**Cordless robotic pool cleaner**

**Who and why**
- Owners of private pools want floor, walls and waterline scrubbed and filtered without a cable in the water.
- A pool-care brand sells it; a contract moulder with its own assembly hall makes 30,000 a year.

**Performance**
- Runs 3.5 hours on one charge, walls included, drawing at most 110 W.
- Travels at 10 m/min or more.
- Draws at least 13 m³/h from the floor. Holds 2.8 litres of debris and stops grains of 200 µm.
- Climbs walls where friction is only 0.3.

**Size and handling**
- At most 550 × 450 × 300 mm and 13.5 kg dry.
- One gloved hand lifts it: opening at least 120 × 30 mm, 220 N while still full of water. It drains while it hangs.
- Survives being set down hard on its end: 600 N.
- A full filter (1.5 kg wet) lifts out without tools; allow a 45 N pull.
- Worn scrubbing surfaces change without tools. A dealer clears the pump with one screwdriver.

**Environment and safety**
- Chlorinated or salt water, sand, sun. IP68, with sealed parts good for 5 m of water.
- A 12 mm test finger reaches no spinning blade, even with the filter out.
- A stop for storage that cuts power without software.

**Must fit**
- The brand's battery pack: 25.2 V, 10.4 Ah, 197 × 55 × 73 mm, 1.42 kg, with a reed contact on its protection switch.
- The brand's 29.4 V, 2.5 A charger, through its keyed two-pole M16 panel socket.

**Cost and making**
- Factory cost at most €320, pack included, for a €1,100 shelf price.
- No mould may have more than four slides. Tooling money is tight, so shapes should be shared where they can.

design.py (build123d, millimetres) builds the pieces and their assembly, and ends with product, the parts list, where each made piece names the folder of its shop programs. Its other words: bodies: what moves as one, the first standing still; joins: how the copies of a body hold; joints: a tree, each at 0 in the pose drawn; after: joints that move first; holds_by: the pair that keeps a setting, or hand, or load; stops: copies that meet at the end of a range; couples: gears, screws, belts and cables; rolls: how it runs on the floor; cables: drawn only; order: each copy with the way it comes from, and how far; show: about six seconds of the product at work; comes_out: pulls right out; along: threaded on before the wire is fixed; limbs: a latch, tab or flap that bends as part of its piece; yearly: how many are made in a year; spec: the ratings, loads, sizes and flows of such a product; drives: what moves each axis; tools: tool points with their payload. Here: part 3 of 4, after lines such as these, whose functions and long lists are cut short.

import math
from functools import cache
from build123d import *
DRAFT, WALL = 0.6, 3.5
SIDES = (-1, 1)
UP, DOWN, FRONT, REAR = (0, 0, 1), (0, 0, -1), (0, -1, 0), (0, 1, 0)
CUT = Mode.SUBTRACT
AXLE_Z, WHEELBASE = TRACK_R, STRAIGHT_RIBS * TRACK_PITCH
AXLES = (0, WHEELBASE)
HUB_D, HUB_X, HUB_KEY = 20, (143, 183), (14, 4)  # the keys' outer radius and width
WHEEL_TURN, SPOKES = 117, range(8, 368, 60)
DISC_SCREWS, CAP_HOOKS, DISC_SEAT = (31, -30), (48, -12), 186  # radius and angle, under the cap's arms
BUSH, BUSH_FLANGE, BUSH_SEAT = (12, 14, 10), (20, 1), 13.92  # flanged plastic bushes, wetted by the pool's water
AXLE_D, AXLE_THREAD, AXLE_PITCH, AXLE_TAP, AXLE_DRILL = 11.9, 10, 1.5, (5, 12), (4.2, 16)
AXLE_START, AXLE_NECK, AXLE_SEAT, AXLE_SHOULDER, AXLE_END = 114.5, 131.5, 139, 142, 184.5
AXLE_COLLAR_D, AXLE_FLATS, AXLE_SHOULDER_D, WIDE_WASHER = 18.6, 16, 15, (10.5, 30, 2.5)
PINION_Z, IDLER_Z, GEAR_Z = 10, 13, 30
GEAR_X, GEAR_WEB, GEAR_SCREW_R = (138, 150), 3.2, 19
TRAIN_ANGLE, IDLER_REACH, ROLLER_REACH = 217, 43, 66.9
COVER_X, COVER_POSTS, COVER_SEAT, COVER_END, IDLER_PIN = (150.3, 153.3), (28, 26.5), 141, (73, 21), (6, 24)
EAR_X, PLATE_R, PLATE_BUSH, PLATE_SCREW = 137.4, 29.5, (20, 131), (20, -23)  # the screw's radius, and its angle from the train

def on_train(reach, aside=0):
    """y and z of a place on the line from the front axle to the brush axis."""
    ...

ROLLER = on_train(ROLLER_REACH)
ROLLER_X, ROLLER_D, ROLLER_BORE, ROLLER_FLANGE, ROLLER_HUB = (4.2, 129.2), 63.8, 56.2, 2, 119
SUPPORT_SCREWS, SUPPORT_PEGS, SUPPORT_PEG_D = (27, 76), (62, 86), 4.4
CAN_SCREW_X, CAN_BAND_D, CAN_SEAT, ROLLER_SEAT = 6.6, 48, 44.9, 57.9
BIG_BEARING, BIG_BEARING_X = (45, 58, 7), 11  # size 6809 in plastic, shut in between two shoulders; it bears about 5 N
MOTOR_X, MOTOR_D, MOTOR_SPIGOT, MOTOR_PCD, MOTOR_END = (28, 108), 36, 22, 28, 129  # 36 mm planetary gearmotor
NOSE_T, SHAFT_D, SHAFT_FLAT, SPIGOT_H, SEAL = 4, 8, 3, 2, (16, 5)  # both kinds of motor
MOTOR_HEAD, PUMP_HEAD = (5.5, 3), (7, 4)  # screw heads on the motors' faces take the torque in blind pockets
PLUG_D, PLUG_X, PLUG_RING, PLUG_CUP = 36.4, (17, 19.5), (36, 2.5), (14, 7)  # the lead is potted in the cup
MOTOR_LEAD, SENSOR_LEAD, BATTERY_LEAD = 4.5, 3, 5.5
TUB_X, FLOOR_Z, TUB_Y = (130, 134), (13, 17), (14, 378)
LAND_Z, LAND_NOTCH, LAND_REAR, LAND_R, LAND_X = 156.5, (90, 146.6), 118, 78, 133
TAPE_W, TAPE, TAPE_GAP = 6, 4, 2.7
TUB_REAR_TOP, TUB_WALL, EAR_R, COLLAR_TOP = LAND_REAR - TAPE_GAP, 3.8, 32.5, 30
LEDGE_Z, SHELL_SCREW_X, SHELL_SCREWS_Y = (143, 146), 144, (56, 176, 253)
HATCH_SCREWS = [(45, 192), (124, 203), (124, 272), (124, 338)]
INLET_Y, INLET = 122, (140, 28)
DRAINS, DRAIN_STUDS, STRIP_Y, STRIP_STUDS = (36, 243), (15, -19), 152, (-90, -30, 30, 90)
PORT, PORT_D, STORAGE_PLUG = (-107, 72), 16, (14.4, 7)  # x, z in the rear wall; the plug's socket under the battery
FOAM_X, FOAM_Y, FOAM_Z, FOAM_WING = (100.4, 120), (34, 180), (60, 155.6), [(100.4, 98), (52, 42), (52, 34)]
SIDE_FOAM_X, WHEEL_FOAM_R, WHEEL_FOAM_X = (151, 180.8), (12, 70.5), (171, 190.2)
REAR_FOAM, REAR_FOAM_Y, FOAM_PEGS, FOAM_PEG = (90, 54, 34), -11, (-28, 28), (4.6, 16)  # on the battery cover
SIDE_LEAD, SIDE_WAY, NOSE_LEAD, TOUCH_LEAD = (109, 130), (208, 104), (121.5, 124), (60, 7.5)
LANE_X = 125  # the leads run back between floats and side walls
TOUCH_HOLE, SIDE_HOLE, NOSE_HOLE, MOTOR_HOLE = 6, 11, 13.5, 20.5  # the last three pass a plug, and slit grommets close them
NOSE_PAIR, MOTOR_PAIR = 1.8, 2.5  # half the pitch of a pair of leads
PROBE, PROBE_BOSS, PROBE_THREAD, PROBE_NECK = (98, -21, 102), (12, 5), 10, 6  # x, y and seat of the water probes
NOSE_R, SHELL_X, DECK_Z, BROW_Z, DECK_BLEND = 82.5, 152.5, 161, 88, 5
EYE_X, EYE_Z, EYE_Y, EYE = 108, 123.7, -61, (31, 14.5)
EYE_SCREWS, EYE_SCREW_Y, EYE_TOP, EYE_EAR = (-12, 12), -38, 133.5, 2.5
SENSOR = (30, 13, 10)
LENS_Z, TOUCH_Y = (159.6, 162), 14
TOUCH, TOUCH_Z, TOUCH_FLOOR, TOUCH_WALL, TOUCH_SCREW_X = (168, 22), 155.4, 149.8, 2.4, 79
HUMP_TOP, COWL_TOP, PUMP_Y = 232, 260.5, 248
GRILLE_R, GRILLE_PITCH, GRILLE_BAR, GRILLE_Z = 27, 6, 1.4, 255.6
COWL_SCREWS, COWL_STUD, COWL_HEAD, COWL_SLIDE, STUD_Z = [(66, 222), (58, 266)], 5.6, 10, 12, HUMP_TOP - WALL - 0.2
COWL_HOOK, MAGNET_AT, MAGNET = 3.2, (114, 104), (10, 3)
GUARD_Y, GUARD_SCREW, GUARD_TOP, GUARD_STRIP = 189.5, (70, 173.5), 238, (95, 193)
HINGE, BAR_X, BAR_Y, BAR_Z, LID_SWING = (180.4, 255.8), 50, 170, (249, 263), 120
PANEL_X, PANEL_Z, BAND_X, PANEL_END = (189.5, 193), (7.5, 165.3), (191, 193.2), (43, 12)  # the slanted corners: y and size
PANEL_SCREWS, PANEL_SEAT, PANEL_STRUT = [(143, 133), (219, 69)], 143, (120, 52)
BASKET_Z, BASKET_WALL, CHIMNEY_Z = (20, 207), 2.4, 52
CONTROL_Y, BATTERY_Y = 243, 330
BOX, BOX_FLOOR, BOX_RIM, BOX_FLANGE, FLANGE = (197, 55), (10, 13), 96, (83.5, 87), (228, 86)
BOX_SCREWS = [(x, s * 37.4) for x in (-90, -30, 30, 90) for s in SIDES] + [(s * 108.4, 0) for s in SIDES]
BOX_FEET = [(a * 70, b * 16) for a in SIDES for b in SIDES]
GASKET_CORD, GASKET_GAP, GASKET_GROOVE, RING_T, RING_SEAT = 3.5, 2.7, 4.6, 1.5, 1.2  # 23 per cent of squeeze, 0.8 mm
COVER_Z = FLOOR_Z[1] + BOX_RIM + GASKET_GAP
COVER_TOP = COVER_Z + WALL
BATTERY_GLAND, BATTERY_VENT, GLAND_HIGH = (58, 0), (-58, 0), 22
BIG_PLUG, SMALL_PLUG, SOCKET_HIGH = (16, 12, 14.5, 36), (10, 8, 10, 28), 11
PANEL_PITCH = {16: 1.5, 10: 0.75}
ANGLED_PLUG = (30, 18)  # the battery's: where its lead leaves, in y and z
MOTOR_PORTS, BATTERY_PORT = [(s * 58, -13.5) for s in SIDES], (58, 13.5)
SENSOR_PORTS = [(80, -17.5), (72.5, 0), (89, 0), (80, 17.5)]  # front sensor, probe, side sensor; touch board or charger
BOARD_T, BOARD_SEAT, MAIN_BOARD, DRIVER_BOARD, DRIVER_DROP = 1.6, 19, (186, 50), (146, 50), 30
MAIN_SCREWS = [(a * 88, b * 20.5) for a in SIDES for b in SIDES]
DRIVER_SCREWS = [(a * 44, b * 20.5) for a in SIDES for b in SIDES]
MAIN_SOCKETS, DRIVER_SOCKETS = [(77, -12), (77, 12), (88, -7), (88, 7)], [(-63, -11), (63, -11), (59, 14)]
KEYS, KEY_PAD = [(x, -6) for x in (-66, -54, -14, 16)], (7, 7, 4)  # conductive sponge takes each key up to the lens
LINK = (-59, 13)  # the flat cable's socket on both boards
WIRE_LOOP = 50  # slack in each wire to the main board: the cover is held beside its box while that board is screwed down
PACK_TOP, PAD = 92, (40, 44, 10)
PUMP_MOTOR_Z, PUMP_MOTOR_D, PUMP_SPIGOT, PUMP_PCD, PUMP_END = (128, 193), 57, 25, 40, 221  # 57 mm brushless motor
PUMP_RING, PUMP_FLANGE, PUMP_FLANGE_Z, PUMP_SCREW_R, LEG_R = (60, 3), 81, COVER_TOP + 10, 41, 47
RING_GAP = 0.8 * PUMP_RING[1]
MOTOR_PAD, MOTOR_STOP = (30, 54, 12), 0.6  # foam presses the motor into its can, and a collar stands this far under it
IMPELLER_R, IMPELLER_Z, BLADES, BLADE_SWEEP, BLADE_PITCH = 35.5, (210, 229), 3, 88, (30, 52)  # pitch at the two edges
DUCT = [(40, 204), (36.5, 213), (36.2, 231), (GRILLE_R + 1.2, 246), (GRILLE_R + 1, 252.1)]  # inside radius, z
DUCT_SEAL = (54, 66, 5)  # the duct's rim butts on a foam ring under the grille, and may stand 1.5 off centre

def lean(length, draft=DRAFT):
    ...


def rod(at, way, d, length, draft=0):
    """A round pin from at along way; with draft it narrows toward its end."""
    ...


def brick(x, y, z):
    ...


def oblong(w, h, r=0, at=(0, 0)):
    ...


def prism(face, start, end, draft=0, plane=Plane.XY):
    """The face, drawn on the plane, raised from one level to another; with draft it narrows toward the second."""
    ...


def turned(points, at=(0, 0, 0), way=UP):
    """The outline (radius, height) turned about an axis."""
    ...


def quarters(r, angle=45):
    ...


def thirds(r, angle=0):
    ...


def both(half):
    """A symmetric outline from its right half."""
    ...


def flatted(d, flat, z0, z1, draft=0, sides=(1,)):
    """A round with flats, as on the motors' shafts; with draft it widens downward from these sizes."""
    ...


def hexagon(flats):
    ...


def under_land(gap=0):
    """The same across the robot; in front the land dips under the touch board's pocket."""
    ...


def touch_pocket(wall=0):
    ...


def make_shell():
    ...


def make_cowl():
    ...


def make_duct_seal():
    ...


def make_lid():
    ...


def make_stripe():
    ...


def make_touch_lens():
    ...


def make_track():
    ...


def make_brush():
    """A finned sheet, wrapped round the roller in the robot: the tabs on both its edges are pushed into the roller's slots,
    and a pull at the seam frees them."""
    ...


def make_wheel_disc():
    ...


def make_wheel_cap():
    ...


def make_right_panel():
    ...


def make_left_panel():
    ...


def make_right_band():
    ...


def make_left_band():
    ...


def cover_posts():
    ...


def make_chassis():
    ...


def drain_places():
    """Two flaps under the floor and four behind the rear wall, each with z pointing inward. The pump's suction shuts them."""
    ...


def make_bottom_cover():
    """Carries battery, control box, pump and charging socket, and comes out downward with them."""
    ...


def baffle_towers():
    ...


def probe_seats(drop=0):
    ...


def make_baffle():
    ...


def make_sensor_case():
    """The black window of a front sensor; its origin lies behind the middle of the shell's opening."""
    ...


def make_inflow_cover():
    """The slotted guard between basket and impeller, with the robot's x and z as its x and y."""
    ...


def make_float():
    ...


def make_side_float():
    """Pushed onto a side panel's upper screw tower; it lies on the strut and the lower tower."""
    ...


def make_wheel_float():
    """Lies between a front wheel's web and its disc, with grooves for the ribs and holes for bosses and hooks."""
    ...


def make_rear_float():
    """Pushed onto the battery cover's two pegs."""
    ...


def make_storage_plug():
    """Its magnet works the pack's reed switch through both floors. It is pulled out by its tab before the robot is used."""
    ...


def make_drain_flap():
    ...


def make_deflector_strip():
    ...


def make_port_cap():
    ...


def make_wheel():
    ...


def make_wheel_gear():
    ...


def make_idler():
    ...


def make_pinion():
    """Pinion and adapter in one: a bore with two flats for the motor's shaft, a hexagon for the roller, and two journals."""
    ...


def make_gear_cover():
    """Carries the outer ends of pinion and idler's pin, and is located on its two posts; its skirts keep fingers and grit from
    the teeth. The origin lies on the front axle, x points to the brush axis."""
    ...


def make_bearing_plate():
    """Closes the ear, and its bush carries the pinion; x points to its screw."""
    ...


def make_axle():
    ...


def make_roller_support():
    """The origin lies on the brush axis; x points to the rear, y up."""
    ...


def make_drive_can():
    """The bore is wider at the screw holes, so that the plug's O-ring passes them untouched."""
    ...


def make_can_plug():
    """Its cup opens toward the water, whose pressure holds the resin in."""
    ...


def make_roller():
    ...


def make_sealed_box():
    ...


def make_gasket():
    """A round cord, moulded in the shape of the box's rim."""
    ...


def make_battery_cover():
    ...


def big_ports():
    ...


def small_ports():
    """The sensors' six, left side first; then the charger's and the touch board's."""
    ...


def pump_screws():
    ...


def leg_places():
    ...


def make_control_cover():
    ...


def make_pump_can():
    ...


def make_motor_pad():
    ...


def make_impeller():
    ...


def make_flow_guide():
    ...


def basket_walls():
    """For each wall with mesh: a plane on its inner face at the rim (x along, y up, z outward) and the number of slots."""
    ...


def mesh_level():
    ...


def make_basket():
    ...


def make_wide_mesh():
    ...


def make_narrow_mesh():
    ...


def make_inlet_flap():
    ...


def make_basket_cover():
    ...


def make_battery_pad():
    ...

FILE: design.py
# Circuit boards, bare
TOUCH_SCREWS = [(s * TOUCH_SCREW_X, 0) for s in SIDES]


def bare_board(size, holes, d):
    with BuildPart() as board:
        add(prism(oblong(*size, 3), 0, BOARD_T))
        add([rod((*at, 0), UP, d, BOARD_T) for at in holes], mode=CUT)
    return board.part


def make_main_board():
    return bare_board(MAIN_BOARD, MAIN_SCREWS, 3.2)


def make_driver_board():
    return bare_board(DRIVER_BOARD, DRIVER_SCREWS, 3.2)


def make_touch_board():
    return bare_board(TOUCH, TOUCH_SCREWS, 2.7)


# Bought parts
def pan_screw(d, length, head, high, point=0):
    tip = [(0, -length), (0.1 * d, -length),
           (d / 2, point - length)] if point else [(0, -length), (d * 0.38, -length), (d / 2, d * 0.12 - length)]
    return turned([*tip, (d / 2, 0), (head / 2, 0), (head / 2, high * 0.55), (head * 0.33, high), (0, high)])


def tapping(d, length):
    return pan_screw(d, length, 1.9 * d, 0.83 * d,
                     0.8 * d).cut(*(brick((-a, a), (-b, b), (0.4 * d, d)) for a, b in ((0.45 * d, 0.1 * d), (0.1 * d, 0.45 * d))))


def flange_screw(d, length, flange):
    return tapping(d, length).fuse(washer(d, flange, 1))


def cap_screw(d, length, head, key):
    return turned([(0, -length), (d * 0.38, -length), (d / 2, d * 0.12 - length), (d / 2, 0),
                   (head / 2, 0), (head / 2, d), (0, d)]).cut(prism(hexagon(key), d * 0.45, d + 1))


def washer(bore, d, t):
    return turned([(bore / 2, 0), (d / 2, 0), (d / 2, t), (bore / 2, t)])


def nut(d, flats, t):
    return prism(hexagon(flats), 0, t).cut(rod((0, 0, 0), UP, d, t))


def lock_nut(d, flats, t, high):
    return nut(d, flats, t).fuse(turned([(d / 2, t), (0.75 * d, t), (0.64 * d, high), (d / 2, high)]))


def bearing(bore, d, width):
    """The inner and the outer ring."""
    split = bore + (d - bore) * 0.32
    return washer(bore, split, width), washer(split + 0.1, d, width)


def flanged_bush():
    """Its flange lies under z = 0."""
    (bore, d, length), (flange, t) = BUSH, BUSH_FLANGE
    return turned([(bore / 2, -t), (flange / 2, -t), (flange / 2, 0), (d / 2, 0), (d / 2, length - t - 0.8),
                   (d / 2 - 0.4, length - t), (bore / 2, length - t)])


def o_ring(bore, cord):
    return Solid.make_torus((bore + cord) / 2, cord / 2)


def dowel(d, length):
    return turned([(0, 0), (d * 0.4, 0), (d / 2, d / 10), (d / 2, length - d / 10), (d * 0.4, length), (0, length)])


def lip_seal():
    d, t = SEAL
    return turned([(d / 2, 0), (d / 2, t), (SHAFT_D / 2, t), (SHAFT_D / 2, t - 1),
                   (SHAFT_D / 2 + 1, t / 2), (SHAFT_D / 2, 1), (SHAFT_D / 2, 0)])


def grommet(bore, d, length, holes=(0,)):
    """Its collar lies under z = 0."""
    body = turned([(0, -1.5), (d / 2 + 1, -1.5), (d / 2 + 1, 0), (d / 2, 0), (d / 2, length), (0, length)])
    return body.cut(*(rod((0, y, -2), UP, bore, length + 3) for y in holes))


def rim_seal():
    """Foam tape, laid round the shell's land; most of its squeeze is drawn into the chassis' narrower rim."""
    band, front, rear = under_land(-0.15).cut(under_land(TAPE - 0.15)), TUB_Y[0] - 3, TUB_Y[1] + 1.8
    runs = [brick((s * (LAND_X - TAPE_W / 2), s * (LAND_X + TAPE_W / 2)), (front, rear), (100, 170)) for s in SIDES]
    runs.append(brick((-LAND_X, LAND_X), (front, front + TAPE_W), (100, 170)))
    back = brick((-TUB_X[0] - 0.1, TUB_X[0] + 0.1), (rear - TAPE_W, rear), (LAND_REAR + 0.15 - TAPE, LAND_REAR + 0.15))
    return back.fuse(*(band & run for run in runs))


def gland():
    body = turned([(BATTERY_LEAD / 2 + 0.05, -8), (6, -8), (6, 5.5), (8.25, 5.5), (8.25, 17), (6, GLAND_HIGH),
                   (BATTERY_LEAD / 2 + 0.05, GLAND_HIGH)])
    return body.fuse(nut(12, 15, 3.5))


def vent_plug():
    return turned([(2.5, -8), (6, -8), (6, 3.5), (7.5, 3.5), (7.5, 7), (6.5, 8), (0, 8), (0, 3), (2.5, 3)]).fuse(nut(12, 17, 3.5))


def panel_socket(size):
    """Its flange bears from inside, at z = 0."""
    outer, inner = size[0] / 2, size[1] / 2
    return turned([(0, -9), (outer - 1, -9), (outer - 1, -3), (outer + 3, -3), (outer + 3, 0), (outer, 0), (outer, SOCKET_HIGH),
                   (inner, SOCKET_HIGH), (inner, SOCKET_HIGH - 8), (0, SOCKET_HIGH - 8)])


def lead_plug(size, angled=False):
    """Its coupling nut bears on the socket at z = 0; the lead leaves along z, or along y."""
    _, thread, d, length = size
    nose = [(0, -7), (thread / 2, -7), (thread / 2, 0), (d / 2, 0), (d / 2, 9), (0.45 * d, 9)]
    grip = lambda start, end: [(0.45 * d, start), (0.45 * d, end - 10), (0.28 * d, end), (0, end)]
    if not angled:
        return turned(nose[:-1] + grip(9, length))
    return turned([*nose, (0.45 * d, ANGLED_PLUG[1] + d / 2), (0, ANGLED_PLUG[1] + d / 2)]).fuse(
        turned([(0, 0), *((0.9 * r, z) for r, z in grip(0, ANGLED_PLUG[0]))], (0, 0, ANGLED_PLUG[1]), REAR))


def lead_potting():
    return rod((0, 0, PLUG_X[0]), UP, *PLUG_CUP, DRAFT).cut(rod((0, 0, 0), UP, MOTOR_LEAD, 40))


def key_pads():
    z = (TOUCH_Z + BOARD_T + LENS_Z[0] - KEY_PAD[2]) / 2
    return [Pos(x, TOUCH_Y + y, z) for x, y in KEYS]


def touch_potting():
    """Fills the pocket round the touch board and its lead, to just under the lens."""
    screws = [(x, TOUCH_Y + y) for x, y in TOUCH_SCREWS]
    embedded = [prism(oblong(*TOUCH, 3, (0, TOUCH_Y)), TOUCH_Z, TOUCH_Z + BOARD_T),
                *(rod((*at, TOUCH_Z), DOWN, 5.1, 7, -DRAFT) for at in screws), *(rod((*at, TOUCH_Z), UP, 4.2, 5) for at in screws),
                *(prism(oblong(*KEY_PAD[:2]), 0, KEY_PAD[2]).moved(place) for place in key_pads()),
                rod((TOUCH_LEAD[0], TOUCH_Y + TOUCH_LEAD[1], TOUCH_FLOOR), UP, TOUCH_HOLE + 0.6, TOUCH_Z - TOUCH_FLOOR)]
    return (touch_pocket() & brick((-100, 100), (-20, 50), (140, LENS_Z[0] - 0.3))).cut(*embedded)


def motor_case(d, back, face, spigot, screws, thread):
    body = turned([(0, back), (d / 2 - 1, back), (d / 2, back + 1), (d / 2, face),
                   (spigot / 2, face), (spigot / 2, face + SPIGOT_H),
                   (SHAFT_D / 2 + 0.02, face + SPIGOT_H), (SHAFT_D / 2 + 0.02, face - 15), (0, face - 15)])
    return body.cut(*(rod((*at, face), DOWN, thread, 9) for at in screws))


def pump_shaft():
    """8 mm with a flat, tapped M4."""
    start, flat = PUMP_MOTOR_Z[1] - 15, IMPELLER_Z[0] - 1
    shaft = rod((0, 0, start), UP, SHAFT_D, flat - start).fuse(flatted(SHAFT_D, SHAFT_FLAT, flat, PUMP_END))
    return shaft.cut(rod((0, 0, PUMP_END), DOWN, 4, 11))


def drive_shaft():
    """8 mm with two flats."""
    start, flats = MOTOR_X[1] - 15, ROLLER_HUB - 1
    return rod((0, 0, start), UP, SHAFT_D, flats - start).fuse(flatted(SHAFT_D, SHAFT_FLAT, flats, MOTOR_END, sides=SIDES))


def battery_pack():
    """28 cells of size 18650 between two holders, under the protection board."""
    cells = [((k - (count - 1) / 2) * 18.9, row * 16.4) for row, count in ((-1, 9), (0, 10), (1, 9)) for k in range(count)]
    holders = [prism(oblong(BOX[0] - 0.2, BOX[1] - 0.2, 5), z, z + 5) for z in (BOARD_SEAT, BOARD_SEAT + 63)]
    return holders[0].fuse(holders[1], prism(oblong(170, 48, 2), BOARD_SEAT + 68, PACK_TOP),
                           *(rod((*at, BOARD_SEAT + 1.5), UP, 18.4, 65) for at in cells))


def infrared_sensor():
    """It looks along z."""
    return prism(oblong(*SENSOR[:2], 1), -SENSOR[2], 0)


def water_probe():
    """Its flange and its lead are above z = 0; thread and electrodes go down through the baffle."""
    tip = -PROBE_THREAD - 5
    return turned([(0, tip), (1.5, tip), (2.5, tip + 2), (2.5, -PROBE_THREAD), (3, -PROBE_THREAD), (3, 0), (5, 0), (5, 2.5), (2.5, 2.5),
                   (2.5, PROBE_NECK), (0, PROBE_NECK)])


def charging_socket():
    """Its back is moulded onto the lead."""
    body = turned([(0, -20), (3, -20), (3.5, -16), (6.5, -13), (6.5, -10), (PORT_D / 2, -10), (PORT_D / 2, 0), (11, 0), (11, 1.8),
                   (8, 1.8), (8, 6.8), (6, 6.8), (6, 1), (0, 1)])
    return body.fuse(*(rod((s * 2.8, 0, 0.5), UP, 2, 5) for s in SIDES), brick((-1, 1), (4.8, 6.5), (0.5, 6.8)))


# Places
def across(s, y, z, turn=0):
    """On a cross axis, on the right (1) or left (-1) side: z points outward, y up."""
    return Location(Plane(origin=(0, y, z), x_dir=(0, s, 0), z_dir=(s, 0, 0))) * Rot(0, 0, turn)


def driven(at, way):
    """A screw that bears at this point and is driven along way."""
    return Location(Plane(origin=at, z_dir=-Vector(way)))


def inward(s, x, at):
    return driven((s * x, *at), (-s, 0, 0))


def in_front_wall(x, z, inside=False):
    """On the front wall's outer or inner face, with z pointing into the wall."""
    y = TUB_Y[0] + inside * (TUB_WALL - lean(z - 4 - FLOOR_Z[1]))
    return Location(Plane((x, y, z), (1, 0, 0), FRONT if inside else REAR))


def along_train(s):
    return TRAIN_ANGLE if s > 0 else 180 - TRAIN_ANGLE


def mesh_turn(s, teeth):
    """How idler and pinion stand, so that they mesh with the wheel's gear as drawn."""
    off = (WHEEL_TURN - along_train(s)) % (360 / GEAR_Z) * GEAR_Z / teeth
    return along_train(s) + (-off if teeth == IDLER_Z else off + 180 / teeth)


WHEELS = [across(s, y, AXLE_Z, WHEEL_TURN) for y in AXLES for s in SIDES]  # front left, front right, rear left, rear right
CANS = [across(s, *ROLLER) for s in SIDES]
PINIONS = [across(s, *ROLLER, mesh_turn(s, PINION_Z) + teeth * 360 / PINION_Z) for s, teeth in zip(SIDES, (1, -6))]
ROLLERS = [place * Rot(0, 0, 60 * flats) for place, flats in zip(PINIONS, (2, -1))]  # the brushes' seams face forward
PLATES = [across(s, *ROLLER, along_train(s) + s * PLATE_SCREW[1]) for s in SIDES]

IDLER, PUMP = on_train(IDLER_REACH), Pos(0, PUMP_Y, 0)
BOXES = [Pos(0, y, FLOOR_Z[1]) for y in (CONTROL_Y, BATTERY_Y)]
BATTERY_HOLES = [(x, BATTERY_Y + y) for x, y in (BATTERY_GLAND, BATTERY_VENT)]
BIG_PORTS, SMALL_PORTS = ([Pos(x, CONTROL_Y + y, COVER_Z) for x, y in ports] for ports in (big_ports(), small_ports()))
MAIN_Z, DRIVER_Z = FLOOR_Z[1] + BOARD_SEAT, COVER_Z - DRIVER_DROP - BOARD_T
MOTOR_SCREWS, PUMP_MOTOR_SCREWS = quarters(MOTOR_PCD / 2), quarters(PUMP_PCD / 2)
PORT_PLACE = Location(Plane((PORT[0], TUB_Y[1], PORT[1]), (1, 0, 0), REAR))


def inside_wall(y):
    """The inner face of a side wall beside an axle."""
    return TUB_X[0] + 0.2 + lean(AXLE_Z - FLOOR_Z[1] - WIDE_WASHER[1] / 2 if y else TUB_Y[0] - 10)


if __name__ == "__main__":
    wheel, disc, cap, axle, track = make_wheel(), make_wheel_disc(), make_wheel_cap(), make_axle(), make_track()
    can, plug, roller, brush = make_drive_can(), make_can_plug(), make_roller(), make_brush()
    gear, idler, pinion, gear_cover = make_wheel_gear(), make_idler(), make_pinion(), make_gear_cover()
    plate, box, gasket, case = make_bearing_plate(), make_sealed_box(), make_gasket(), make_sensor_case()
    block, side_block, flap, pad = make_float(), make_side_float(), make_drain_flap(), make_battery_pad()
    wide, narrow, wheel_block = make_wide_mesh(), make_narrow_mesh(), make_wheel_float()
    screw_13, small_9, small_6, big_16 = tapping(3.5, 13), tapping(2.9, 9.5), tapping(2.9, 6.5), tapping(4.2, 16)
    roller_rings, bush, wide_washer = bearing(*BIG_BEARING), flanged_bush(), washer(*WIDE_WASHER)
    magnet, sensor, seal = rod((0, 0, 0), UP, *MAGNET), infrared_sensor(), lip_seal()
    big_socket, small_socket, small_plug = panel_socket(BIG_PLUG), panel_socket(SMALL_PLUG), lead_plug(SMALL_PLUG)
    bush_places = [place * end for place in WHEELS for end in (Pos(0, 0, HUB_X[0]), Pos(0, 0, HUB_X[1]) * Rot(180, 0, 0))]
    nut_places = [across(s, y, AXLE_Z) * Pos(0, 0, inside_wall(y)) * Rot(180, 0, 0) for y in AXLES for s in SIDES]
    meshes = [(Location(plane) * Pos(0, mesh_level(), 0), slots) for plane, slots in basket_walls()]
    drive_nose, pump_nose = MOTOR_X[1] + NOSE_T, PUMP_MOTOR_Z[1] + NOSE_T
    ring_z, mated, storage = (RING_SEAT - RING_T) / 2, Pos(0, 0, SOCKET_HIGH), Pos(0, BATTERY_Y, FLOOR_Z[0])
    assembly = Compound(children=[
        make_chassis(),  # Chassis-1
        make_bottom_cover(),  # Bottom cover-1
        *[driven((*at, FLOOR_Z[0]), UP) * screw_13 for at in both(HATCH_SCREWS)],  # Bottom cover screw
        make_shell(),  # Shell-1
        rim_seal(),  # Rim seal-1
        make_cowl(),  # Cowl-1
        PUMP * Pos(0, 0, (GRILLE_Z + DUCT[-1][1] - DUCT_SEAL[2]) / 2) * make_duct_seal(),  # Duct seal-1
        make_lid(),  # Lid-1
        make_stripe(),  # Lid stripe-1
        make_touch_lens(),  # Touch lens-1
        make_baffle(),  # Baffle-1
        Location(Plane.XZ.offset(-GUARD_Y)) * make_inflow_cover(),  # Inflow cover-1
        across(-1, 0, 0) * make_left_panel(),  # Left panel-1
        across(1, 0, 0) * make_right_panel(),  # Right panel-1
        across(-1, 0, 0) * make_left_band(),  # Left band-1
        across(1, 0, 0) * make_right_band(),  # Right band-1
        *[across(s, WHEELBASE / 2, AXLE_Z) * track for s in SIDES],  # Track
        *[place * wheel for place in WHEELS],  # Wheel
        *[place * disc for place in WHEELS],  # Wheel disc
        *[place * cap for place in WHEELS],  # Wheel cap
        *[place * Pos(*at, DISC_SEAT + 2.4) * screw_13 for place in WHEELS for at in thirds(*DISC_SCREWS)],  # Disc screw
        *[place * axle for place in WHEELS],  # Axle
        *[place * washer(10.5, 20, 2) for place in nut_places[:2]],  # Axle washer
        *[place * wide_washer for place in (*nut_places[2:], *(at * Pos(0, 0, AXLE_SEAT - WIDE_WASHER[2]) for at in WHEELS[2:]))],  # Wide washer
        *[place * Pos(0, 0, t) * lock_nut(AXLE_THREAD, 16, 8.4, 11.4) for place, t in zip(nut_places, (2, 2, 2.5, 2.5))],  # Axle nut
        *[place * bush for place in bush_places],  # Wheel bush
        *[place * wheel_block for place in WHEELS[:2]],  # Wheel float
        *[place * Pos(0, 0, AXLE_END) * washer(5.3, 15, 1.2) for place in WHEELS],  # End washer
        *[place * Pos(0, 0, AXLE_END + 1.2) * pan_screw(5, 10, 9.5, 2.75) for place in WHEELS],  # End screw
        *[place * gear for place in WHEELS[:2]],  # Wheel gear
        *[place * driven((*at, GEAR_X[1] - GEAR_WEB), UP) * small_9 for place in WHEELS[:2] for at in thirds(GEAR_SCREW_R)],  # Gear screw
        *[across(s, *IDLER, mesh_turn(s, IDLER_Z)) * idler for s in SIDES],  # Idler gear
        *[across(s, *IDLER) * Pos(0, 0, COVER_X[0] + 6 - IDLER_PIN[1]) * dowel(*IDLER_PIN) for s in SIDES],  # Idler pin
        *[across(s, 0, AXLE_Z, along_train(s)) * gear_cover for s in SIDES],  # Gear cover
        *[inward(s, COVER_SEAT + 2.4, at) * screw_13 for s in SIDES for at in cover_posts()],  # Gear cover screw
        *[place * pinion for place in PINIONS],  # Pinion
        *[place * plate for place in PLATES],  # Bearing plate
        *[place * Pos(PLATE_SCREW[0], 0, EAR_X) * small_6 for place in PLATES],  # Plate screw
        across(1, *ROLLER) * make_roller_support(),  # Roller support-1
        *[in_front_wall(0, z, True) * Rot(180, 0, 0) * big_16 for z in SUPPORT_SCREWS],  # Support screw
        *[place * roller for place in ROLLERS],  # Roller
        *[place * brush for place in ROLLERS],  # Brush
        *[place * Pos(0, 0, BIG_BEARING_X) * roller_rings[0] for place in CANS],  # Roller bearing inner
        *[place * Pos(0, 0, BIG_BEARING_X) * roller_rings[1] for place in CANS],  # Roller bearing outer
        *[place * can for place in CANS],  # Drive can
        *[place * driven((0, a * (CAN_BAND_D / 2 - 0.03), CAN_SCREW_X), (0, -a, 0)) * small_9 for place in CANS for a in SIDES],  # Can screw
        *[place * plug for place in CANS],  # Can plug
        *[place * Pos(0, 0, PLUG_X[1] + 1.6) * o_ring(*PLUG_RING) for place in CANS],  # Plug O-ring
        *[place * lead_potting() for place in CANS],  # Lead potting
        *[place * motor_case(MOTOR_D, *MOTOR_X, MOTOR_SPIGOT, MOTOR_SCREWS, 3) for place in CANS],  # Drive motor
        *[place * drive_shaft() for place in PINIONS],  # Drive shaft
        *[place * Pos(*at, MOTOR_X[1]) * cap_screw(3, 6, MOTOR_HEAD[0], 2.5) for place in CANS for at in MOTOR_SCREWS],  # Motor screw
        *[place * seal for place in (*(at * Pos(0, 0, drive_nose) for at in CANS), PUMP * Pos(0, 0, pump_nose))],  # Shaft seal
        *[place * box for place in BOXES],  # Sealed box
        *[place * Pos(0, 0, BOX_RIM + GASKET_GAP / 2) * gasket for place in BOXES],  # Gasket
        Pos(0, CONTROL_Y, COVER_Z) * make_control_cover(),  # Control cover-1
        Pos(0, BATTERY_Y, COVER_Z) * make_battery_cover(),  # Battery cover-1
        *[place * driven((*at, BOX_FLANGE[0]), UP) * screw_13 for place in BOXES for at in BOX_SCREWS],  # Box screw
        *[place * driven((*at, FLOOR_Z[0] - FLOOR_Z[1]), UP) * screw_13 for place in BOXES for at in BOX_FEET],  # Foot screw
        Pos(*BATTERY_HOLES[0], COVER_TOP) * gland(),  # Gland-1
        Pos(*BATTERY_HOLES[1], COVER_TOP) * vent_plug(),  # Vent plug-1
        *[Pos(*at, COVER_TOP - RING_SEAT + ring_z) * washer(12, 15, RING_T) for at in BATTERY_HOLES],  # Gland ring
        *[Pos(*at, COVER_Z - 4) * nut(12, 15, 4) for at in BATTERY_HOLES],  # Gland nut
        *[place * big_socket for place in BIG_PORTS[:2]],  # Motor socket
        BIG_PORTS[2] * big_socket,  # Battery socket-1
        *[place * small_socket for place in SMALL_PORTS[:6]],  # Sensor socket
        SMALL_PORTS[6] * small_socket,  # Charger socket-1
        SMALL_PORTS[7] * small_socket,  # Panel socket-1
        *[place * Pos(0, 0, ring_z) * washer(BIG_PLUG[0], 19, RING_T) for place in BIG_PORTS],  # Socket ring
        *[place * Pos(0, 0, ring_z) * washer(SMALL_PLUG[0], 13, RING_T) for place in SMALL_PORTS],  # Small socket ring
        *[place * Pos(0, 0, WALL) * nut(BIG_PLUG[0], 19, 4) for place in BIG_PORTS],  # Socket nut
        *[place * Pos(0, 0, WALL) * nut(SMALL_PLUG[0], 13, 3) for place in SMALL_PORTS],  # Small socket nut
        *[place * mated * lead_plug(BIG_PLUG) for place in BIG_PORTS[:2]],  # Motor plug
        BIG_PORTS[2] * mated * lead_plug(BIG_PLUG, angled=True),  # Battery plug-1
        *[place * mated * small_plug for place in SMALL_PORTS[:6]],  # Sensor plug
        SMALL_PORTS[6] * mated * small_plug,  # Charger plug-1
        SMALL_PORTS[7] * mated * small_plug,  # Panel plug-1
        BOXES[1] * battery_pack(),  # Battery pack-1
        *[BOXES[1] * Pos(x, 0, (PACK_TOP + BOX_RIM + GASKET_GAP - PAD[2]) / 2) * pad for x in (-25, 25)],  # Battery pad
        Pos(0, CONTROL_Y, MAIN_Z) * make_main_board(),  # Main board-1
        Pos(0, CONTROL_Y, DRIVER_Z) * make_driver_board(),  # Driver board-1
        Pos(0, TOUCH_Y, TOUCH_Z) * make_touch_board(),  # Touch board-1
        *[place * prism(oblong(*KEY_PAD[:2]), 0, KEY_PAD[2]) for place in key_pads()],  # Key pad
        touch_potting(),  # Touch potting-1
        *[across(s, *SIDE_WAY) * Pos(0, 0, TUB_X[1]) * Rot(180, 0, 0) * grommet(3, SIDE_HOLE + 0.6, 3) for s in SIDES],  # Side grommet
        Pos(TOUCH_LEAD[0], TOUCH_Y + TOUCH_LEAD[1], TOUCH_FLOOR - TOUCH_WALL) * grommet(3, TOUCH_HOLE + 0.6, 3),  # Small grommet-1
        *[in_front_wall(s * NOSE_LEAD[0], NOSE_LEAD[1]) * grommet(3, NOSE_HOLE + 0.6, 4, (-NOSE_PAIR, NOSE_PAIR)) for s in SIDES],  # Nose grommet
        in_front_wall(0, ROLLER[1], True) * grommet(4.5, MOTOR_HOLE + 0.6, 3.2, (-MOTOR_PAIR, MOTOR_PAIR)),  # Twin grommet-1
        *[Pos(x, CONTROL_Y + y, MAIN_Z + BOARD_T) * small_9 for x, y in MAIN_SCREWS],  # Main board screw
        *[driven((x, CONTROL_Y + y, DRIVER_Z), UP) * small_9 for x, y in DRIVER_SCREWS],  # Driver board screw
        *[Pos(x, TOUCH_Y + y, TOUCH_Z + BOARD_T) * tapping(2.2, 6.5) for x, y in TOUCH_SCREWS],  # Touch board screw
        PUMP * make_pump_can(),  # Pump can-1
        PUMP * Pos(0, 0, COVER_TOP + RING_GAP / 2) * o_ring(*PUMP_RING),  # Pump O-ring-1
        PUMP * motor_case(PUMP_MOTOR_D, *PUMP_MOTOR_Z, PUMP_SPIGOT, PUMP_MOTOR_SCREWS, 4),  # Pump motor-1
        PUMP * pump_shaft(),  # Pump shaft-1
        PUMP * Pos(0, 0, (COVER_TOP + PUMP_MOTOR_Z[0] - MOTOR_PAD[2]) / 2) * make_motor_pad(),  # Motor pad-1
        *[PUMP * Pos(*at, PUMP_MOTOR_Z[1]) * cap_screw(4, 8, PUMP_HEAD[0], 3) for at in PUMP_MOTOR_SCREWS],  # Pump motor screw
        *[PUMP * Pos(*at, PUMP_FLANGE_Z + WALL) * screw_13 for at in pump_screws()],  # Pump can screw
        PUMP * make_impeller(),  # Impeller-1
        PUMP * Pos(0, 0, PUMP_END + 3) * cap_screw(4, 10, 7, 3),  # Impeller screw-1
        PUMP * make_flow_guide(),  # Flow guide-1
        *[PUMP * Pos(*at, PUMP_FLANGE_Z + WALL + 2.5) * screw_13 for at in leg_places()],  # Guide screw
        make_basket(),  # Basket-1
        make_basket_cover(),  # Basket cover-1
        *[place * wide for place, slots in meshes if slots == 5],  # Wide mesh
        *[place * narrow for place, slots in meshes if slots == 3],  # Narrow mesh
        Pos(0, INLET_Y, CHIMNEY_Z) * make_inlet_flap(),  # Inlet flap-1
        *[Pos(s * EYE_X, EYE_Y + 0.2, EYE_Z) * case for s in SIDES],  # Sensor case
        *[Pos(s * EYE_X, EYE_Y + 2.35, EYE_Z) * Rot(90, 0, 0) * sensor for s in SIDES],  # Infrared sensor
        *[across(s, *SIDE_LEAD) * Pos(0, 0, BAND_X[0]) * sensor for s in SIDES],  # Infrared sensor
        *[driven((*at, EYE_TOP - EYE_EAR - 2.4), UP) * screw_13 for at in baffle_towers()],  # Baffle screw
        *[Pos(*at) * water_probe() for at in probe_seats()],  # Water probe
        *[Pos(*at) * Rot(180, 0, 0) * nut(6, 10, 3.2) for at in probe_seats(PROBE_BOSS[1])],  # Probe nut
        *[Pos(s * GUARD_SCREW[0], GUARD_SCREW[1], DECK_Z + 3) * screw_13 for s in SIDES],  # Inflow cover screw
        *[driven((*at, STUD_Z), UP) * flange_screw(3.5, 16, COWL_HEAD) for at in both(COWL_SCREWS)],  # Cowl screw
        *[driven((s * SHELL_SCREW_X, y, LEDGE_Z[0]), UP) * big_16 for s in SIDES for y in SHELL_SCREWS_Y],  # Shell screw
        *[inward(s, PANEL_SEAT + 2.5, at) * screw_13 for s in SIDES for at in PANEL_SCREWS],  # Panel screw
        *[across(s, *HINGE) * Pos(0, 0, BAR_X - 10) * dowel(4, 16) for s in SIDES],  # Hinge pin
        *[Pos(s * MAGNET_AT[0], MAGNET_AT[1], DECK_Z + 0.3) * magnet for s in SIDES],  # Lid magnet
        *[Pos(s * MAGNET_AT[0], MAGNET_AT[1], DECK_Z - 1.2 - MAGNET[1]) * magnet for s in SIDES],  # Deck magnet
        *[Pos(0, 0, sum(FOAM_Z) / 2) * Rot(0, turn, 0) * block for turn in (180, 0)],  # Float
        *[Pos(s * sum(SIDE_FOAM_X) / 2, 0, 0) * across(1, 0, 0) * side_block for s in SIDES],  # Side float
        Pos(0, BATTERY_Y + REAR_FOAM_Y, COVER_TOP + REAR_FOAM[2] / 2) * make_rear_float(),  # Rear float-1
        *[place * flap for place in drain_places()],  # Drain flap
        storage * make_storage_plug(),  # Storage plug-1
        storage * Pos(0, 0, STORAGE_PLUG[1] - MAGNET[1] - 0.4) * magnet,  # Plug magnet-1
        Pos(0, STRIP_Y, FLOOR_Z[0]) * make_deflector_strip(),  # Deflector strip-1
        PORT_PLACE * charging_socket(),  # Charging socket-1
        PORT_PLACE * Pos(0, 0, -TUB_WALL + lean(PORT[1] - 9 - FLOOR_Z[1]) - 4) * nut(PORT_D, 19, 4),  # Socket nut-4
        PORT_PLACE * Pos(0, 0, 1.8) * Rot(0, 0, 90) * make_port_cap(),  # Port cap-1
    ])


def made(name, material, finish, **more):
    return name, {"folder": name.lower().replace(" ", "_"), "material": material, "finish": finish, **more}


def bought(what, *names, **more):
    return [(name, {"bought": what, **more}) for name in names]


def copies(name, *numbers):
    """Copies by number; with one number, the first so many."""
    return [f"{name}-{k}" for k in (range(1, numbers[0] + 1) if len(numbers) == 1 else range(numbers[0], numbers[1] + 1))]


def share(name, k, each=1):
    """The k-th set (from 0) of so many copies each."""
    return copies(name, k * each + 1, (k + 1) * each)


def thread(d, pitch, start, end, male=False):
    return {"male": male, "d": d, "pitch": pitch, "from": list(start), "to": list(end)}


def put(names, way=None, travel=30):
    return {"put": names if isinstance(names, list) else [names], **({"from": list(way), "travel": travel} if way else {})}


def in_place(names, how):
    return {"put": names, "in_place": how}


def group(name, *steps):
    return {"group": name, "steps": list(steps)}


def lead(d, corners, finish="black rubber", bend=3.15):
    """A cable along straight runs, bent at each corner with a radius of so many diameters."""
    points = [Vector(p) for p in corners]
    ways = [(b - a).normalized() for a, b in zip(points, points[1:])]
    through = [(points[0], ways[0])]
    for corner, a, b in zip(points[1:], ways, ways[1:]):
        reach = max(bend * d * math.tan(math.radians(a.get_angle(b)) / 2), d)
        through += [(corner - a * reach, a), (corner + b * reach, b)]
    through.append((points[-1], ways[-1]))
    return {"d": d, "finish": finish,
            "through": [["body", [round(v, 2) for v in p], [round(v, 3) for v in way]] for p, way in through]}


def over_port(at, size, high):
    """Down from this height into the plug on a socket."""
    x, y = at
    return [(x, CONTROL_Y + y, high), (x, CONTROL_Y + y, COVER_Z + SOCKET_HIGH + size[3])]


def to_sensor_port(s, k):
    (x, y), high = SENSOR_PORTS[k], 170 if k == 1 else 165.5
    return [(s * 110, CONTROL_Y + y, high), *over_port((s * x, y), SMALL_PLUG, high)]


def service_loop(s, k, z, way=(198, 218)):
    """The slack that lets the plugs be mated under the hull, before the bottom cover goes in."""
    x, (down, up) = s * (128.4, 125.2, 118.8, 122)[k], way
    return [(x, down, z), (x, down, 62), (x, up, 62), (x, up, 136), *to_sensor_port(s, k)]


def side_leads(s):
    lane, (y, z), port = s * LANE_X, ROLLER, MOTOR_PORTS[s > 0]
    nose, (low, high), behind_float = s * NOSE_LEAD[0], (NOSE_LEAD[1] + t * NOSE_PAIR for t in SIDES), s * (PANEL_SEAT + 4)
    return [
        lead(MOTOR_LEAD, [(s * MOTOR_X[0], y, z), (0, y, z + s * 0.6), (0, -28, z + s * MOTOR_PAIR), (0, 34, z + s * MOTOR_PAIR),
                          (lane, 24, 50), (lane, 192, 95), (port[0], 192, 95), (port[0], 193, 130), (port[0], 201, 178),
                          *over_port(port, BIG_PLUG, 178)]),
        lead(SENSOR_LEAD, [(s * EYE_X, EYE_Y + 2.35 + SENSOR[2], EYE_Z), (s * EYE_X, -24, EYE_Z), (nose, -2, low), (nose, 22, low),
                           (lane, 36, 120), (lane, 180, 120), *service_loop(s, 0, 120)]),
        lead(SENSOR_LEAD, [(s * PROBE[0], PROBE[1], PROBE[2] + PROBE_NECK), (s * PROBE[0], PROBE[1], high), (nose, 3, high),
                           (nose, 22, high), (lane, 36, 125), *service_loop(s, 1, 125)]),
        lead(SENSOR_LEAD, [(s * (BAND_X[0] - SENSOR[2]), *SIDE_LEAD), (behind_float, *SIDE_LEAD), (behind_float, 135, SIDE_WAY[1]),
                           (behind_float, *SIDE_WAY), *service_loop(s, 2, SIDE_WAY[1], (SIDE_WAY[0], SIDE_WAY[0] + 20))]),
    ]


def battery_lead():
    """Straight through its gland, and over an arch into the angled plug."""
    (x, y), r = BATTERY_HOLES[0], 3 * BATTERY_LEAD
    crown, end, level = COVER_TOP + GLAND_HIGH + r, CONTROL_Y + BATTERY_PORT[1] + ANGLED_PLUG[0], COVER_Z + SOCKET_HIGH + ANGLED_PLUG[1]
    return lead(BATTERY_LEAD, [(x, y, FLOOR_Z[1] + PACK_TOP), (x, y, crown), (x, y - r - 7, crown), (x, end + 7, level), (x, end, level)],
                bend=3)


def main_wire(s, k):
    """From a socket past the driver board's end, and through a loop under that board to the main board."""
    (a, b), (x, y), back = SENSOR_PORTS[k], MAIN_SOCKETS[k], COVER_Z - 9
    clear, high = max(a, 78), DRIVER_Z - 9 - 2 * k
    corners = [(a, b, back), (a, b, back - 4), (clear, b, back - 14), (clear, b, high), (clear - WIRE_LOOP, b, high),
               (clear - WIRE_LOOP, b, high - 10), (x, y, high - 10), (x, y, MAIN_Z + BOARD_T)]
    return lead(1.2, [(s * x, CONTROL_Y + y, z) for x, y, z in corners])


def link_cable():
    """Round the driver board's end, and round the other wires' loops."""
    (x, y), end = LINK, -DRIVER_BOARD[0] / 2 - 3
    corners = [(x, DRIVER_Z + BOARD_T), (x, DRIVER_Z + 16), (end, DRIVER_Z + 16), (end, DRIVER_Z - 5), (end + WIRE_LOOP + 2, DRIVER_Z - 5),
               (end + WIRE_LOOP + 2, MAIN_Z + 16), (x, MAIN_Z + 16), (x, MAIN_Z + BOARD_T)]
    return lead(1, [(x, CONTROL_Y + y, z) for x, z in corners], "grey plastic")


def box_wires():
    """Inside the control box, from each socket to its keyed plug on a board. Those of the driver board enter at its ends."""
    back, mouth = COVER_Z - 9, DRIVER_Z + BOARD_T + 3.5
    wires = [lead(1.7, [(a, CONTROL_Y + b, back), (a, CONTROL_Y + b, back - 6), (math.copysign(84, x), CONTROL_Y + y, back - 6),
                        (math.copysign(84, x), CONTROL_Y + y, mouth), (x, CONTROL_Y + y, mouth)])
             for (a, b), (x, y) in zip(big_ports(), DRIVER_SOCKETS)]
    return wires + [main_wire(s, k) for s in SIDES for k in range(len(MAIN_SOCKETS))]


WHITE, BLACK, GREY, STEEL = "white plastic", "black plastic", "dark grey plastic", "stainless steel"
HANDS = ("left", "right")
OUT = [(s, 0, 0) for s in SIDES]
BACK = OUT[::-1]
DRIVE_MOTOR = "brushless geared motor 36 mm, 24 V 15 W, planetary 64:1, 66 rpm, 1.2 N m, with Hall sensors"
PUMP_MOTOR = "brushless motor 57 mm, 24 V 78 W, 3000 rpm, 0.25 N m, with Hall sensors"


SOCKETS = [*copies("Motor socket", 2), "Battery socket-1", *copies("Sensor socket", 6), "Charger socket-1", "Panel socket-1"]
PLUGS = [name.replace("socket", "plug") for name in SOCKETS]


def connector(name, size, kind, grams):
    """A socket for the control cover and the plug that is moulded on its lead."""
    panel, coupling = size[:2]
    common = {"finish": BLACK, "material": "PA6"}
    return [*bought(f"panel socket M{coupling} {kind}, IP68, fitted from behind, with wires", f"{name} socket", grams=grams, **common,
                    threads=[thread(panel, PANEL_PITCH[panel], (0, 0, 0), (0, 0, SOCKET_HIGH), True),
                             thread(coupling, 1, (0, 0, SOCKET_HIGH), (0, 0, SOCKET_HIGH - 8))]),
            *bought(f"moulded plug M{coupling} {kind}, IP68", f"{name} plug", grams=grams, **common,
                    threads=[thread(coupling, 1, (0, 0, 0), (0, 0, -7), True)])]


def wheel_body(k):
    return [*(copy for name in ("Wheel", "Wheel disc", "Wheel cap") for copy in share(name, k)),
            *share("Disc screw", k, 3), *share("Wheel bush", k, 2),
            *(share("Wheel gear", k) + share("Gear screw", k, 3) + share("Wheel float", k) if k < 2 else [])]


def wheel_steps(k):
    out, back, (inner, outer) = OUT[k % 2], BACK[k % 2], share("Wheel bush", k, 2)
    front = lambda: [put(share("Wheel gear", k), back), put(share("Gear screw", k, 3), back), put(share("Wheel float", k), out)]
    return [group(f"wheel {k + 1}", put(share("Wheel", k)), put(inner, back), put(outer, out), *(front() if k < 2 else [])),
            put(f"@wheel {k + 1}", out, 70), put(share("End washer", k), out), put(share("End screw", k), out)]


def motor_steps(k):
    out, back, hand = OUT[k], BACK[k], HANDS[k]
    return [group(f"{hand} plug", put(share("Can plug", k)), in_place(share("Lead potting", k), "poured"),
                  put(share("Plug O-ring", k), out)),
            group(f"{hand} gearmotor", put(share("Drive motor", k) + share("Drive shaft", k)), put(share("Motor screw", k, 4), out)),
            group(f"{hand} motor", put(share("Drive can", k)), put(f"@{hand} gearmotor", back, 135),
                  put(share("Shaft seal", k), out), put(f"@{hand} plug", back)),
            group(f"{hand} roller", put(share("Roller", k)),
                  put(share("Roller bearing inner", k) + share("Roller bearing outer", k), back))]


def roller_steps(k):
    screws = share("Can screw", k, 2)
    return [put(f"@{HANDS[k]} motor", OUT[k]), put(screws[0], DOWN), put(screws[1], UP), put(f"@{HANDS[k]} roller", OUT[k], 135)]


def axle_steps(k):
    out, back = OUT[k % 2], BACK[k % 2]
    outer, inner = ([], share("Axle washer", k)) if k < 2 else ([put(share("Wide washer", k), out)], share("Wide washer", k - 2))
    return [*outer, put(share("Axle", k), out), put(inner, back, 22), put(share("Axle nut", k), back, 22)]


def ear_steps(k):
    return [put(share("Bearing plate", k), OUT[k]), put(share("Plate screw", k), OUT[k])]


def gear_steps(k):
    return [put(share(name, k, each), OUT[k], 40)
            for name, each in (("Pinion", 1), ("Idler pin", 1), ("Idler gear", 1), ("Gear cover", 1), ("Gear cover screw", 2))]


def side_steps(k):
    out, hand = OUT[k], HANDS[k].title()
    ends = lambda name, each=1: share(name, k, each) + share(name, k + 2, each)
    return [group(f"{HANDS[k]} side", put(f"{hand} panel-1"), put(share("Side float", k), BACK[k], 50)),
            put(share("Track", k), out, 50),  # it is stretched over the wheels
            put(share("Side grommet", k), out),  # on the side sensor's lead, whose plug has gone through float and wall
            put(f"@{HANDS[k]} side", out, 70), put(share("Panel screw", k, 2), out, 70),
            group(f"{HANDS[k]} band", put(f"{hand} band-1"), put(share("Infrared sensor", k + 2), BACK[k])),
            put(f"@{HANDS[k]} band", out),
            put(ends("Wheel disc"), out), put(ends("Disc screw", 3), out), put(ends("Wheel cap"), out)]


def every(steps, count=2):
    return [step for k in range(count) for step in steps(k)]


MESHES = [(f"{'Wide' if slots == 5 else 'Narrow'} mesh-{sum(n == slots for _, n in basket_walls()[:k + 1])}", plane)
          for k, (plane, slots) in enumerate(basket_walls())]

product = {
    "name": "Cordless robotic pool cleaner",
    "yearly": 30000,
    "pieces": dict([
        made("Chassis", "PC-ABS", BLACK), made("Bottom cover", "PC-ABS", BLACK), made("Shell", "ASA", WHITE),
        made("Cowl", "ASA", BLACK), made("Lid stripe", "ASA", "#ffa400 plastic", set=True),
        made("Lid", "PC", "#1a1b1e plastic"),  # smoked and faintly see-through
        made("Touch lens", "PC", BLACK), made("Baffle", "ABS", BLACK),
        made("Inflow cover", "ABS", GREY), made("Sensor case", "PC", BLACK),
        made("Left panel", "ASA", WHITE), made("Right panel", "ASA", WHITE),
        made("Left band", "PC", BLACK), made("Right band", "PC", BLACK),
        made("Track", "TPU", "black rubber"), made("Brush", "TPU", "black rubber"),
        made("Wheel", "acetal (POM)", BLACK), made("Wheel disc", "ASA", WHITE), made("Wheel cap", "ASA", BLACK),
        made("Axle", "stainless steel 316", STEEL,
             threads=[thread(AXLE_THREAD, AXLE_PITCH, (0, 0, AXLE_START), (0, 0, AXLE_NECK), True),
                      thread(AXLE_TAP[0], 0.8, (0, 0, AXLE_END), (0, 0, AXLE_END - AXLE_TAP[1]))]),
        made("Wheel gear", "acetal (POM)", WHITE), made("Idler gear", "acetal (POM)", WHITE),
        made("Pinion", "stainless steel 316", STEEL), made("Gear cover", "acetal (POM)", BLACK),
        made("Bearing plate", "acetal (POM)", BLACK),
        made("Roller support", "acetal (POM)", BLACK), made("Roller", "ABS", BLACK),
        made("Drive can", "PC-ABS", GREY), made("Can plug", "PC-ABS", GREY), made("Pump can", "PC-ABS", GREY),
        made("Impeller", "PA6-GF30", BLACK), made("Flow guide", "ABS", BLACK),
        made("Sealed box", "PC-ABS V0", GREY), made("Control cover", "PC-ABS V0", GREY),
        made("Battery cover", "PC-ABS V0", GREY), made("Gasket", "silicone", "red rubber"),
        made("Battery pad", "foam", "dark grey foam"), made("Motor pad", "foam", "dark grey foam"), made("Duct seal", "foam", "black foam"),
        # The floats are rigid, with closed cells
        made("Float", "foam", "black foam"), made("Side float", "foam", "black foam"),
        made("Wheel float", "foam", "black foam"), made("Rear float", "foam", "black foam"),
        made("Main board", "FR4", "green"), made("Driver board", "FR4", "green"), made("Touch board", "FR4", BLACK),
        made("Basket", "PP", GREY, set=True), made("Basket cover", "PP", GREY),
        made("Wide mesh", "PP", BLACK), made("Narrow mesh", "PP", BLACK),  # woven cloth with 180 micron pores
        made("Inlet flap", "silicone", "grey rubber"), made("Drain flap", "silicone", "black rubber"),
        made("Deflector strip", "TPE", "black rubber"), made("Port cap", "silicone", "black rubber"),
        made("Storage plug", "TPE", "black rubber"),
        *bought("TAPPING 3.5x13", "Disc screw", "Gear cover screw", "Box screw", "Foot screw",
                "Pump can screw", "Guide screw", "Baffle screw", "Inflow cover screw",
                "Panel screw", "Bottom cover screw", finish=STEEL),
        *bought("TAPPING 2.9x9.5", "Gear screw", "Can screw", "Main board screw", "Driver board screw", finish=STEEL),
        *bought("TAPPING 2.9x6.5", "Plate screw", finish=STEEL),
        *bought("TAPPING 4.2x16", "Support screw", "Shell screw", finish=STEEL),
        *bought("TAPPING 2.2x6.5", "Touch board screw", finish=STEEL),
        # All screws are A4. The metric ones come with a locking patch on the thread.
        *bought("ISO4762 M4x10", "Impeller screw", finish=STEEL), *bought("ISO7380 M5x10", "End screw", finish=STEEL),
        *bought("ISO4762 M3x6", "Motor screw", finish=STEEL), *bought("ISO4762 M4x8", "Pump motor screw", finish=STEEL),
        *bought("flange-head screw for plastics 3.5 x 16, A4", "Cowl screw", finish=STEEL, material="stainless steel 316",
                threads=[thread(3.5, -1.3, (0, 0, 0), (0, 0, -16), True)]),
        *bought("wide washer ISO 7093, {} x {} x {}, A4".format(*WIDE_WASHER), "Wide washer", finish=STEEL, material="stainless steel 316"),
        *bought("ISO7089 M10", "Axle washer", finish=STEEL),
        *bought("ISO7040 M10", "Axle nut", finish=STEEL), *bought("ISO4035 M6", "Probe nut", finish=STEEL),
        *bought("wide washer ISO 7093, 5.3 x 15 x 1.2, A4", "End washer", finish=STEEL, material="stainless steel 316"),
        *bought("ISO2338 {}x{}".format(*IDLER_PIN), "Idler pin", finish=STEEL),
        *bought("half-length grooved pin ISO 8745, 4 x 16, A4", "Hinge pin", finish=STEEL, material="stainless steel 316"),

        *bought("MAGNET 10x3", "Lid magnet", "Deck magnet", "Plug magnet", finish="black paint"),  # epoxy-coated
        *bought("flanged plain bush {} x {} x {}, acetal".format(*BUSH), "Wheel bush", finish=WHITE, material="acetal (POM)"),
        *bought("open plastic ball bearing 6809, {} x {} x {}, acetal rings and glass balls".format(*BIG_BEARING),
                "Roller bearing inner", "Roller bearing outer", finish=WHITE, material="acetal (POM)"),
        *bought("ORING {}x{}".format(*PLUG_RING), "Plug O-ring"), *bought("ORING {}x{}".format(*PUMP_RING), "Pump O-ring"),
        *bought("twin-lip shaft seal 8 x 16 x 5, FKM", "Shaft seal", finish="black rubber", material="rubber FKM", grams=2),
        *bought("polyurethane potting resin", "Lead potting", finish=BLACK, material="resin"),
        *bought("clear silicone potting gel", "Touch potting", finish="clear", material="silicone"),
        *bought("slit grommet for one 3 mm cable, EPDM", "Side grommet", finish="black rubber", material="rubber EPDM"),
        *bought("sealing grommet for 3 mm cable, EPDM", "Small grommet", finish="black rubber", material="rubber EPDM"),
        *bought("slit grommet for two 3 mm cables, EPDM", "Nose grommet", finish="black rubber", material="rubber EPDM"),
        *bought("slit grommet for two 4.5 mm cables, EPDM", "Twin grommet", finish="black rubber", material="rubber EPDM"),
        *bought(f"closed-cell EPDM foam tape {TAPE_W} x {TAPE}, self-adhesive, 1.3 m", "Rim seal", finish="black foam", material="foam"),
        *bought("conductive closed-cell sponge pad {} x {} x {}, self-adhesive".format(*KEY_PAD), "Key pad", finish="dark grey foam", material="foam"),
        *bought("gland sealing ring M12, 12 x 15 x 1.5, EPDM", "Gland ring", finish="black rubber", material="rubber EPDM"),
        *bought("sealing ring M16, 16 x 19 x 1.5, EPDM", "Socket ring", finish="black rubber", material="rubber EPDM"),
        *bought("sealing ring M10, 10 x 13 x 1.5, EPDM", "Small socket ring", finish="black rubber", material="rubber EPDM"),
        *bought("GLAND M12", "Gland"), *bought("gland lock nut M12 x 1.5", "Gland nut", finish=GREY,
                                               material="PA6", threads=[thread(12, 1.5, (0, 0, 0), (0, 0, 4))]),
        *bought("battery vent M12 x 1.5, IP68 membrane that breathes, and bursts outward at 0.4 bar", "Vent plug", finish=BLACK,
                material="PA6", threads=[thread(12, 1.5, (0, 0, 0), (0, 0, -8), True)]),
        *bought("lock nut M16 x 1.5", "Socket nut", finish=GREY, material="PA6", threads=[thread(16, 1.5, (0, 0, 0), (0, 0, 4))]),
        *bought("lock nut M10 x 0.75", "Small socket nut", finish=GREY, material="PA6", threads=[thread(10, 0.75, (0, 0, 0), (0, 0, 3))]),
        *connector("Motor", BIG_PLUG, "A-coded, 8 poles, 2 A", 9), *connector("Battery", BIG_PLUG, "T-coded, 4 poles, 12 A", 11),
        *connector("Sensor", SMALL_PLUG, "3 poles", 4), *connector("Charger", SMALL_PLUG, "4 poles, 4 A", 4),
        *connector("Panel", SMALL_PLUG, "B-coded, 5 poles", 4),
        *bought(DRIVE_MOTOR, "Drive motor", finish="steel", grams=435,
                threads=[thread(3, 0.5, (*at, MOTOR_X[1]), (*at, MOTOR_X[1] - 8)) for at in MOTOR_SCREWS]),
        *bought(DRIVE_MOTOR, "Drive shaft", finish=STEEL, grams=14),
        *bought(PUMP_MOTOR, "Pump motor", finish="black paint", grams=720,
                threads=[thread(4, 0.7, (*at, PUMP_MOTOR_Z[1]), (*at, PUMP_MOTOR_Z[1] - 9)) for at in PUMP_MOTOR_SCREWS]),
        *bought(PUMP_MOTOR, "Pump shaft", finish=STEEL, grams=14,
                threads=[thread(4, 0.7, (0, 0, PUMP_END), (0, 0, PUMP_END - 10))]),
        *bought("lithium-ion battery pack 7S4P 18650, 25.2 V 10.4 Ah, with protection board, 10 A fuse, thermistor and reed switch",
                "Battery pack", finish="blue plastic", grams=1420),
        *bought("potted infrared distance sensor 5 V", "Infrared sensor", finish=BLACK, material="PC", grams=8),
        *bought("water sensor probe M6, two stainless electrodes", "Water probe", finish=STEEL,
                material="stainless steel 316", grams=6, threads=[thread(6, 1, (0, 0, 0), (0, 0, -PROBE_THREAD), True)]),
        *bought("keyed two-pole charging socket M16, potted, IP68 on both sides, with moulded-on lead, 30 V 5 A", "Charging socket", finish=BLACK,
                material="PA6", grams=12, threads=[thread(16, 1.5, (0, 0, 0), (0, 0, -10), True)]),
    ]),
    "bodies": {
        "body": ["Chassis-1"],
        **{f"{hand} {end} wheel": wheel_body(k + 2 * n) for n, end in enumerate(("front", "rear")) for k, hand in enumerate(HANDS)},
        **{f"{hand} roller": [f"{name}-{k + 1}" for name in ("Roller", "Brush", "Pinion", "Drive shaft", "Roller bearing outer")]
           for k, hand in enumerate(HANDS)},
        **{f"{hand} idler": share("Idler gear", k) for k, hand in enumerate(HANDS)},
        "impeller": ["Impeller-1", "Impeller screw-1", "Pump shaft-1"],
        "lid": ["Lid-1", "Lid stripe-1", *copies("Lid magnet", 2)],
        "basket": ["Basket-1", "Basket cover-1", "Inlet flap-1", *(name for name, _ in MESHES)],
        "storage plug": ["Storage plug-1", "Plug magnet-1"],
    },
    "joins": [
        ["Lid stripe-1", "Lid-1", "stake"], ["Touch lens-1", "Shell-1", "glue"], ["Rim seal-1", "Shell-1", "glue"],
        ["Small grommet-1", "Shell-1", "press"], ["Twin grommet-1", "Chassis-1", "press"],
        ["Duct seal-1", "Cowl-1", "glue"], ["Motor pad-1", "Control cover-1", "glue"], ["Plug magnet-1", "Storage plug-1", "glue"],
        ["Rear float-1", "Battery cover-1", "press"],
        *([name, "Bottom cover-1", "snap"] for name in copies("Drain flap", len(drain_places()))),
        *([name, "Touch board-1", "glue"] for name in copies("Key pad", len(KEYS))),
        ["Basket cover-1", "Basket-1", "snap"], ["Basket-1", "Inlet flap-1", "stake"],
        ["Deflector strip-1", "Chassis-1", "snap"],
        ["Port cap-1", "Charging socket-1", "press"], ["Shaft seal-3", "Pump can-1", "press"],
        *([name, "Basket-1", "weld"] for name, _ in MESHES),
        *([f"Wheel cap-{k}", f"Wheel disc-{k}", "snap"] for k in range(1, 5)),
        *([f"Wheel bush-{k}", f"Wheel-{(k + 1) // 2}", "press"] for k in range(1, 9)),
        *([f"{a}-{k}", b if b.endswith("-1") else f"{b}-{k}", how] for k in (1, 2) for a, b, how in (
            ("Brush", "Roller", "snap"), ("Roller bearing outer", "Roller", "press"),
            ("Shaft seal", "Drive can", "press"), ("Lead potting", "Can plug", "glue"),
            ("Side grommet", "Chassis-1", "press"), ("Nose grommet", "Chassis-1", "press"), ("Hinge pin", "Cowl-1", "press"),
            ("Lid magnet", "Lid-1", "glue"), ("Deck magnet", "Shell-1", "glue"),
            ("Battery pad", "Battery cover-1", "glue"), ("Infrared sensor", "Sensor case", "glue"))),
        *(join for k, hand in enumerate(("Left", "Right"))
          for join in ([f"{hand} band-1", f"{hand} panel-1", "snap"], [f"Side float-{k + 1}", f"{hand} panel-1", "press"],
                       [f"Infrared sensor-{k + 3}", f"{hand} band-1", "glue"])),
    ],
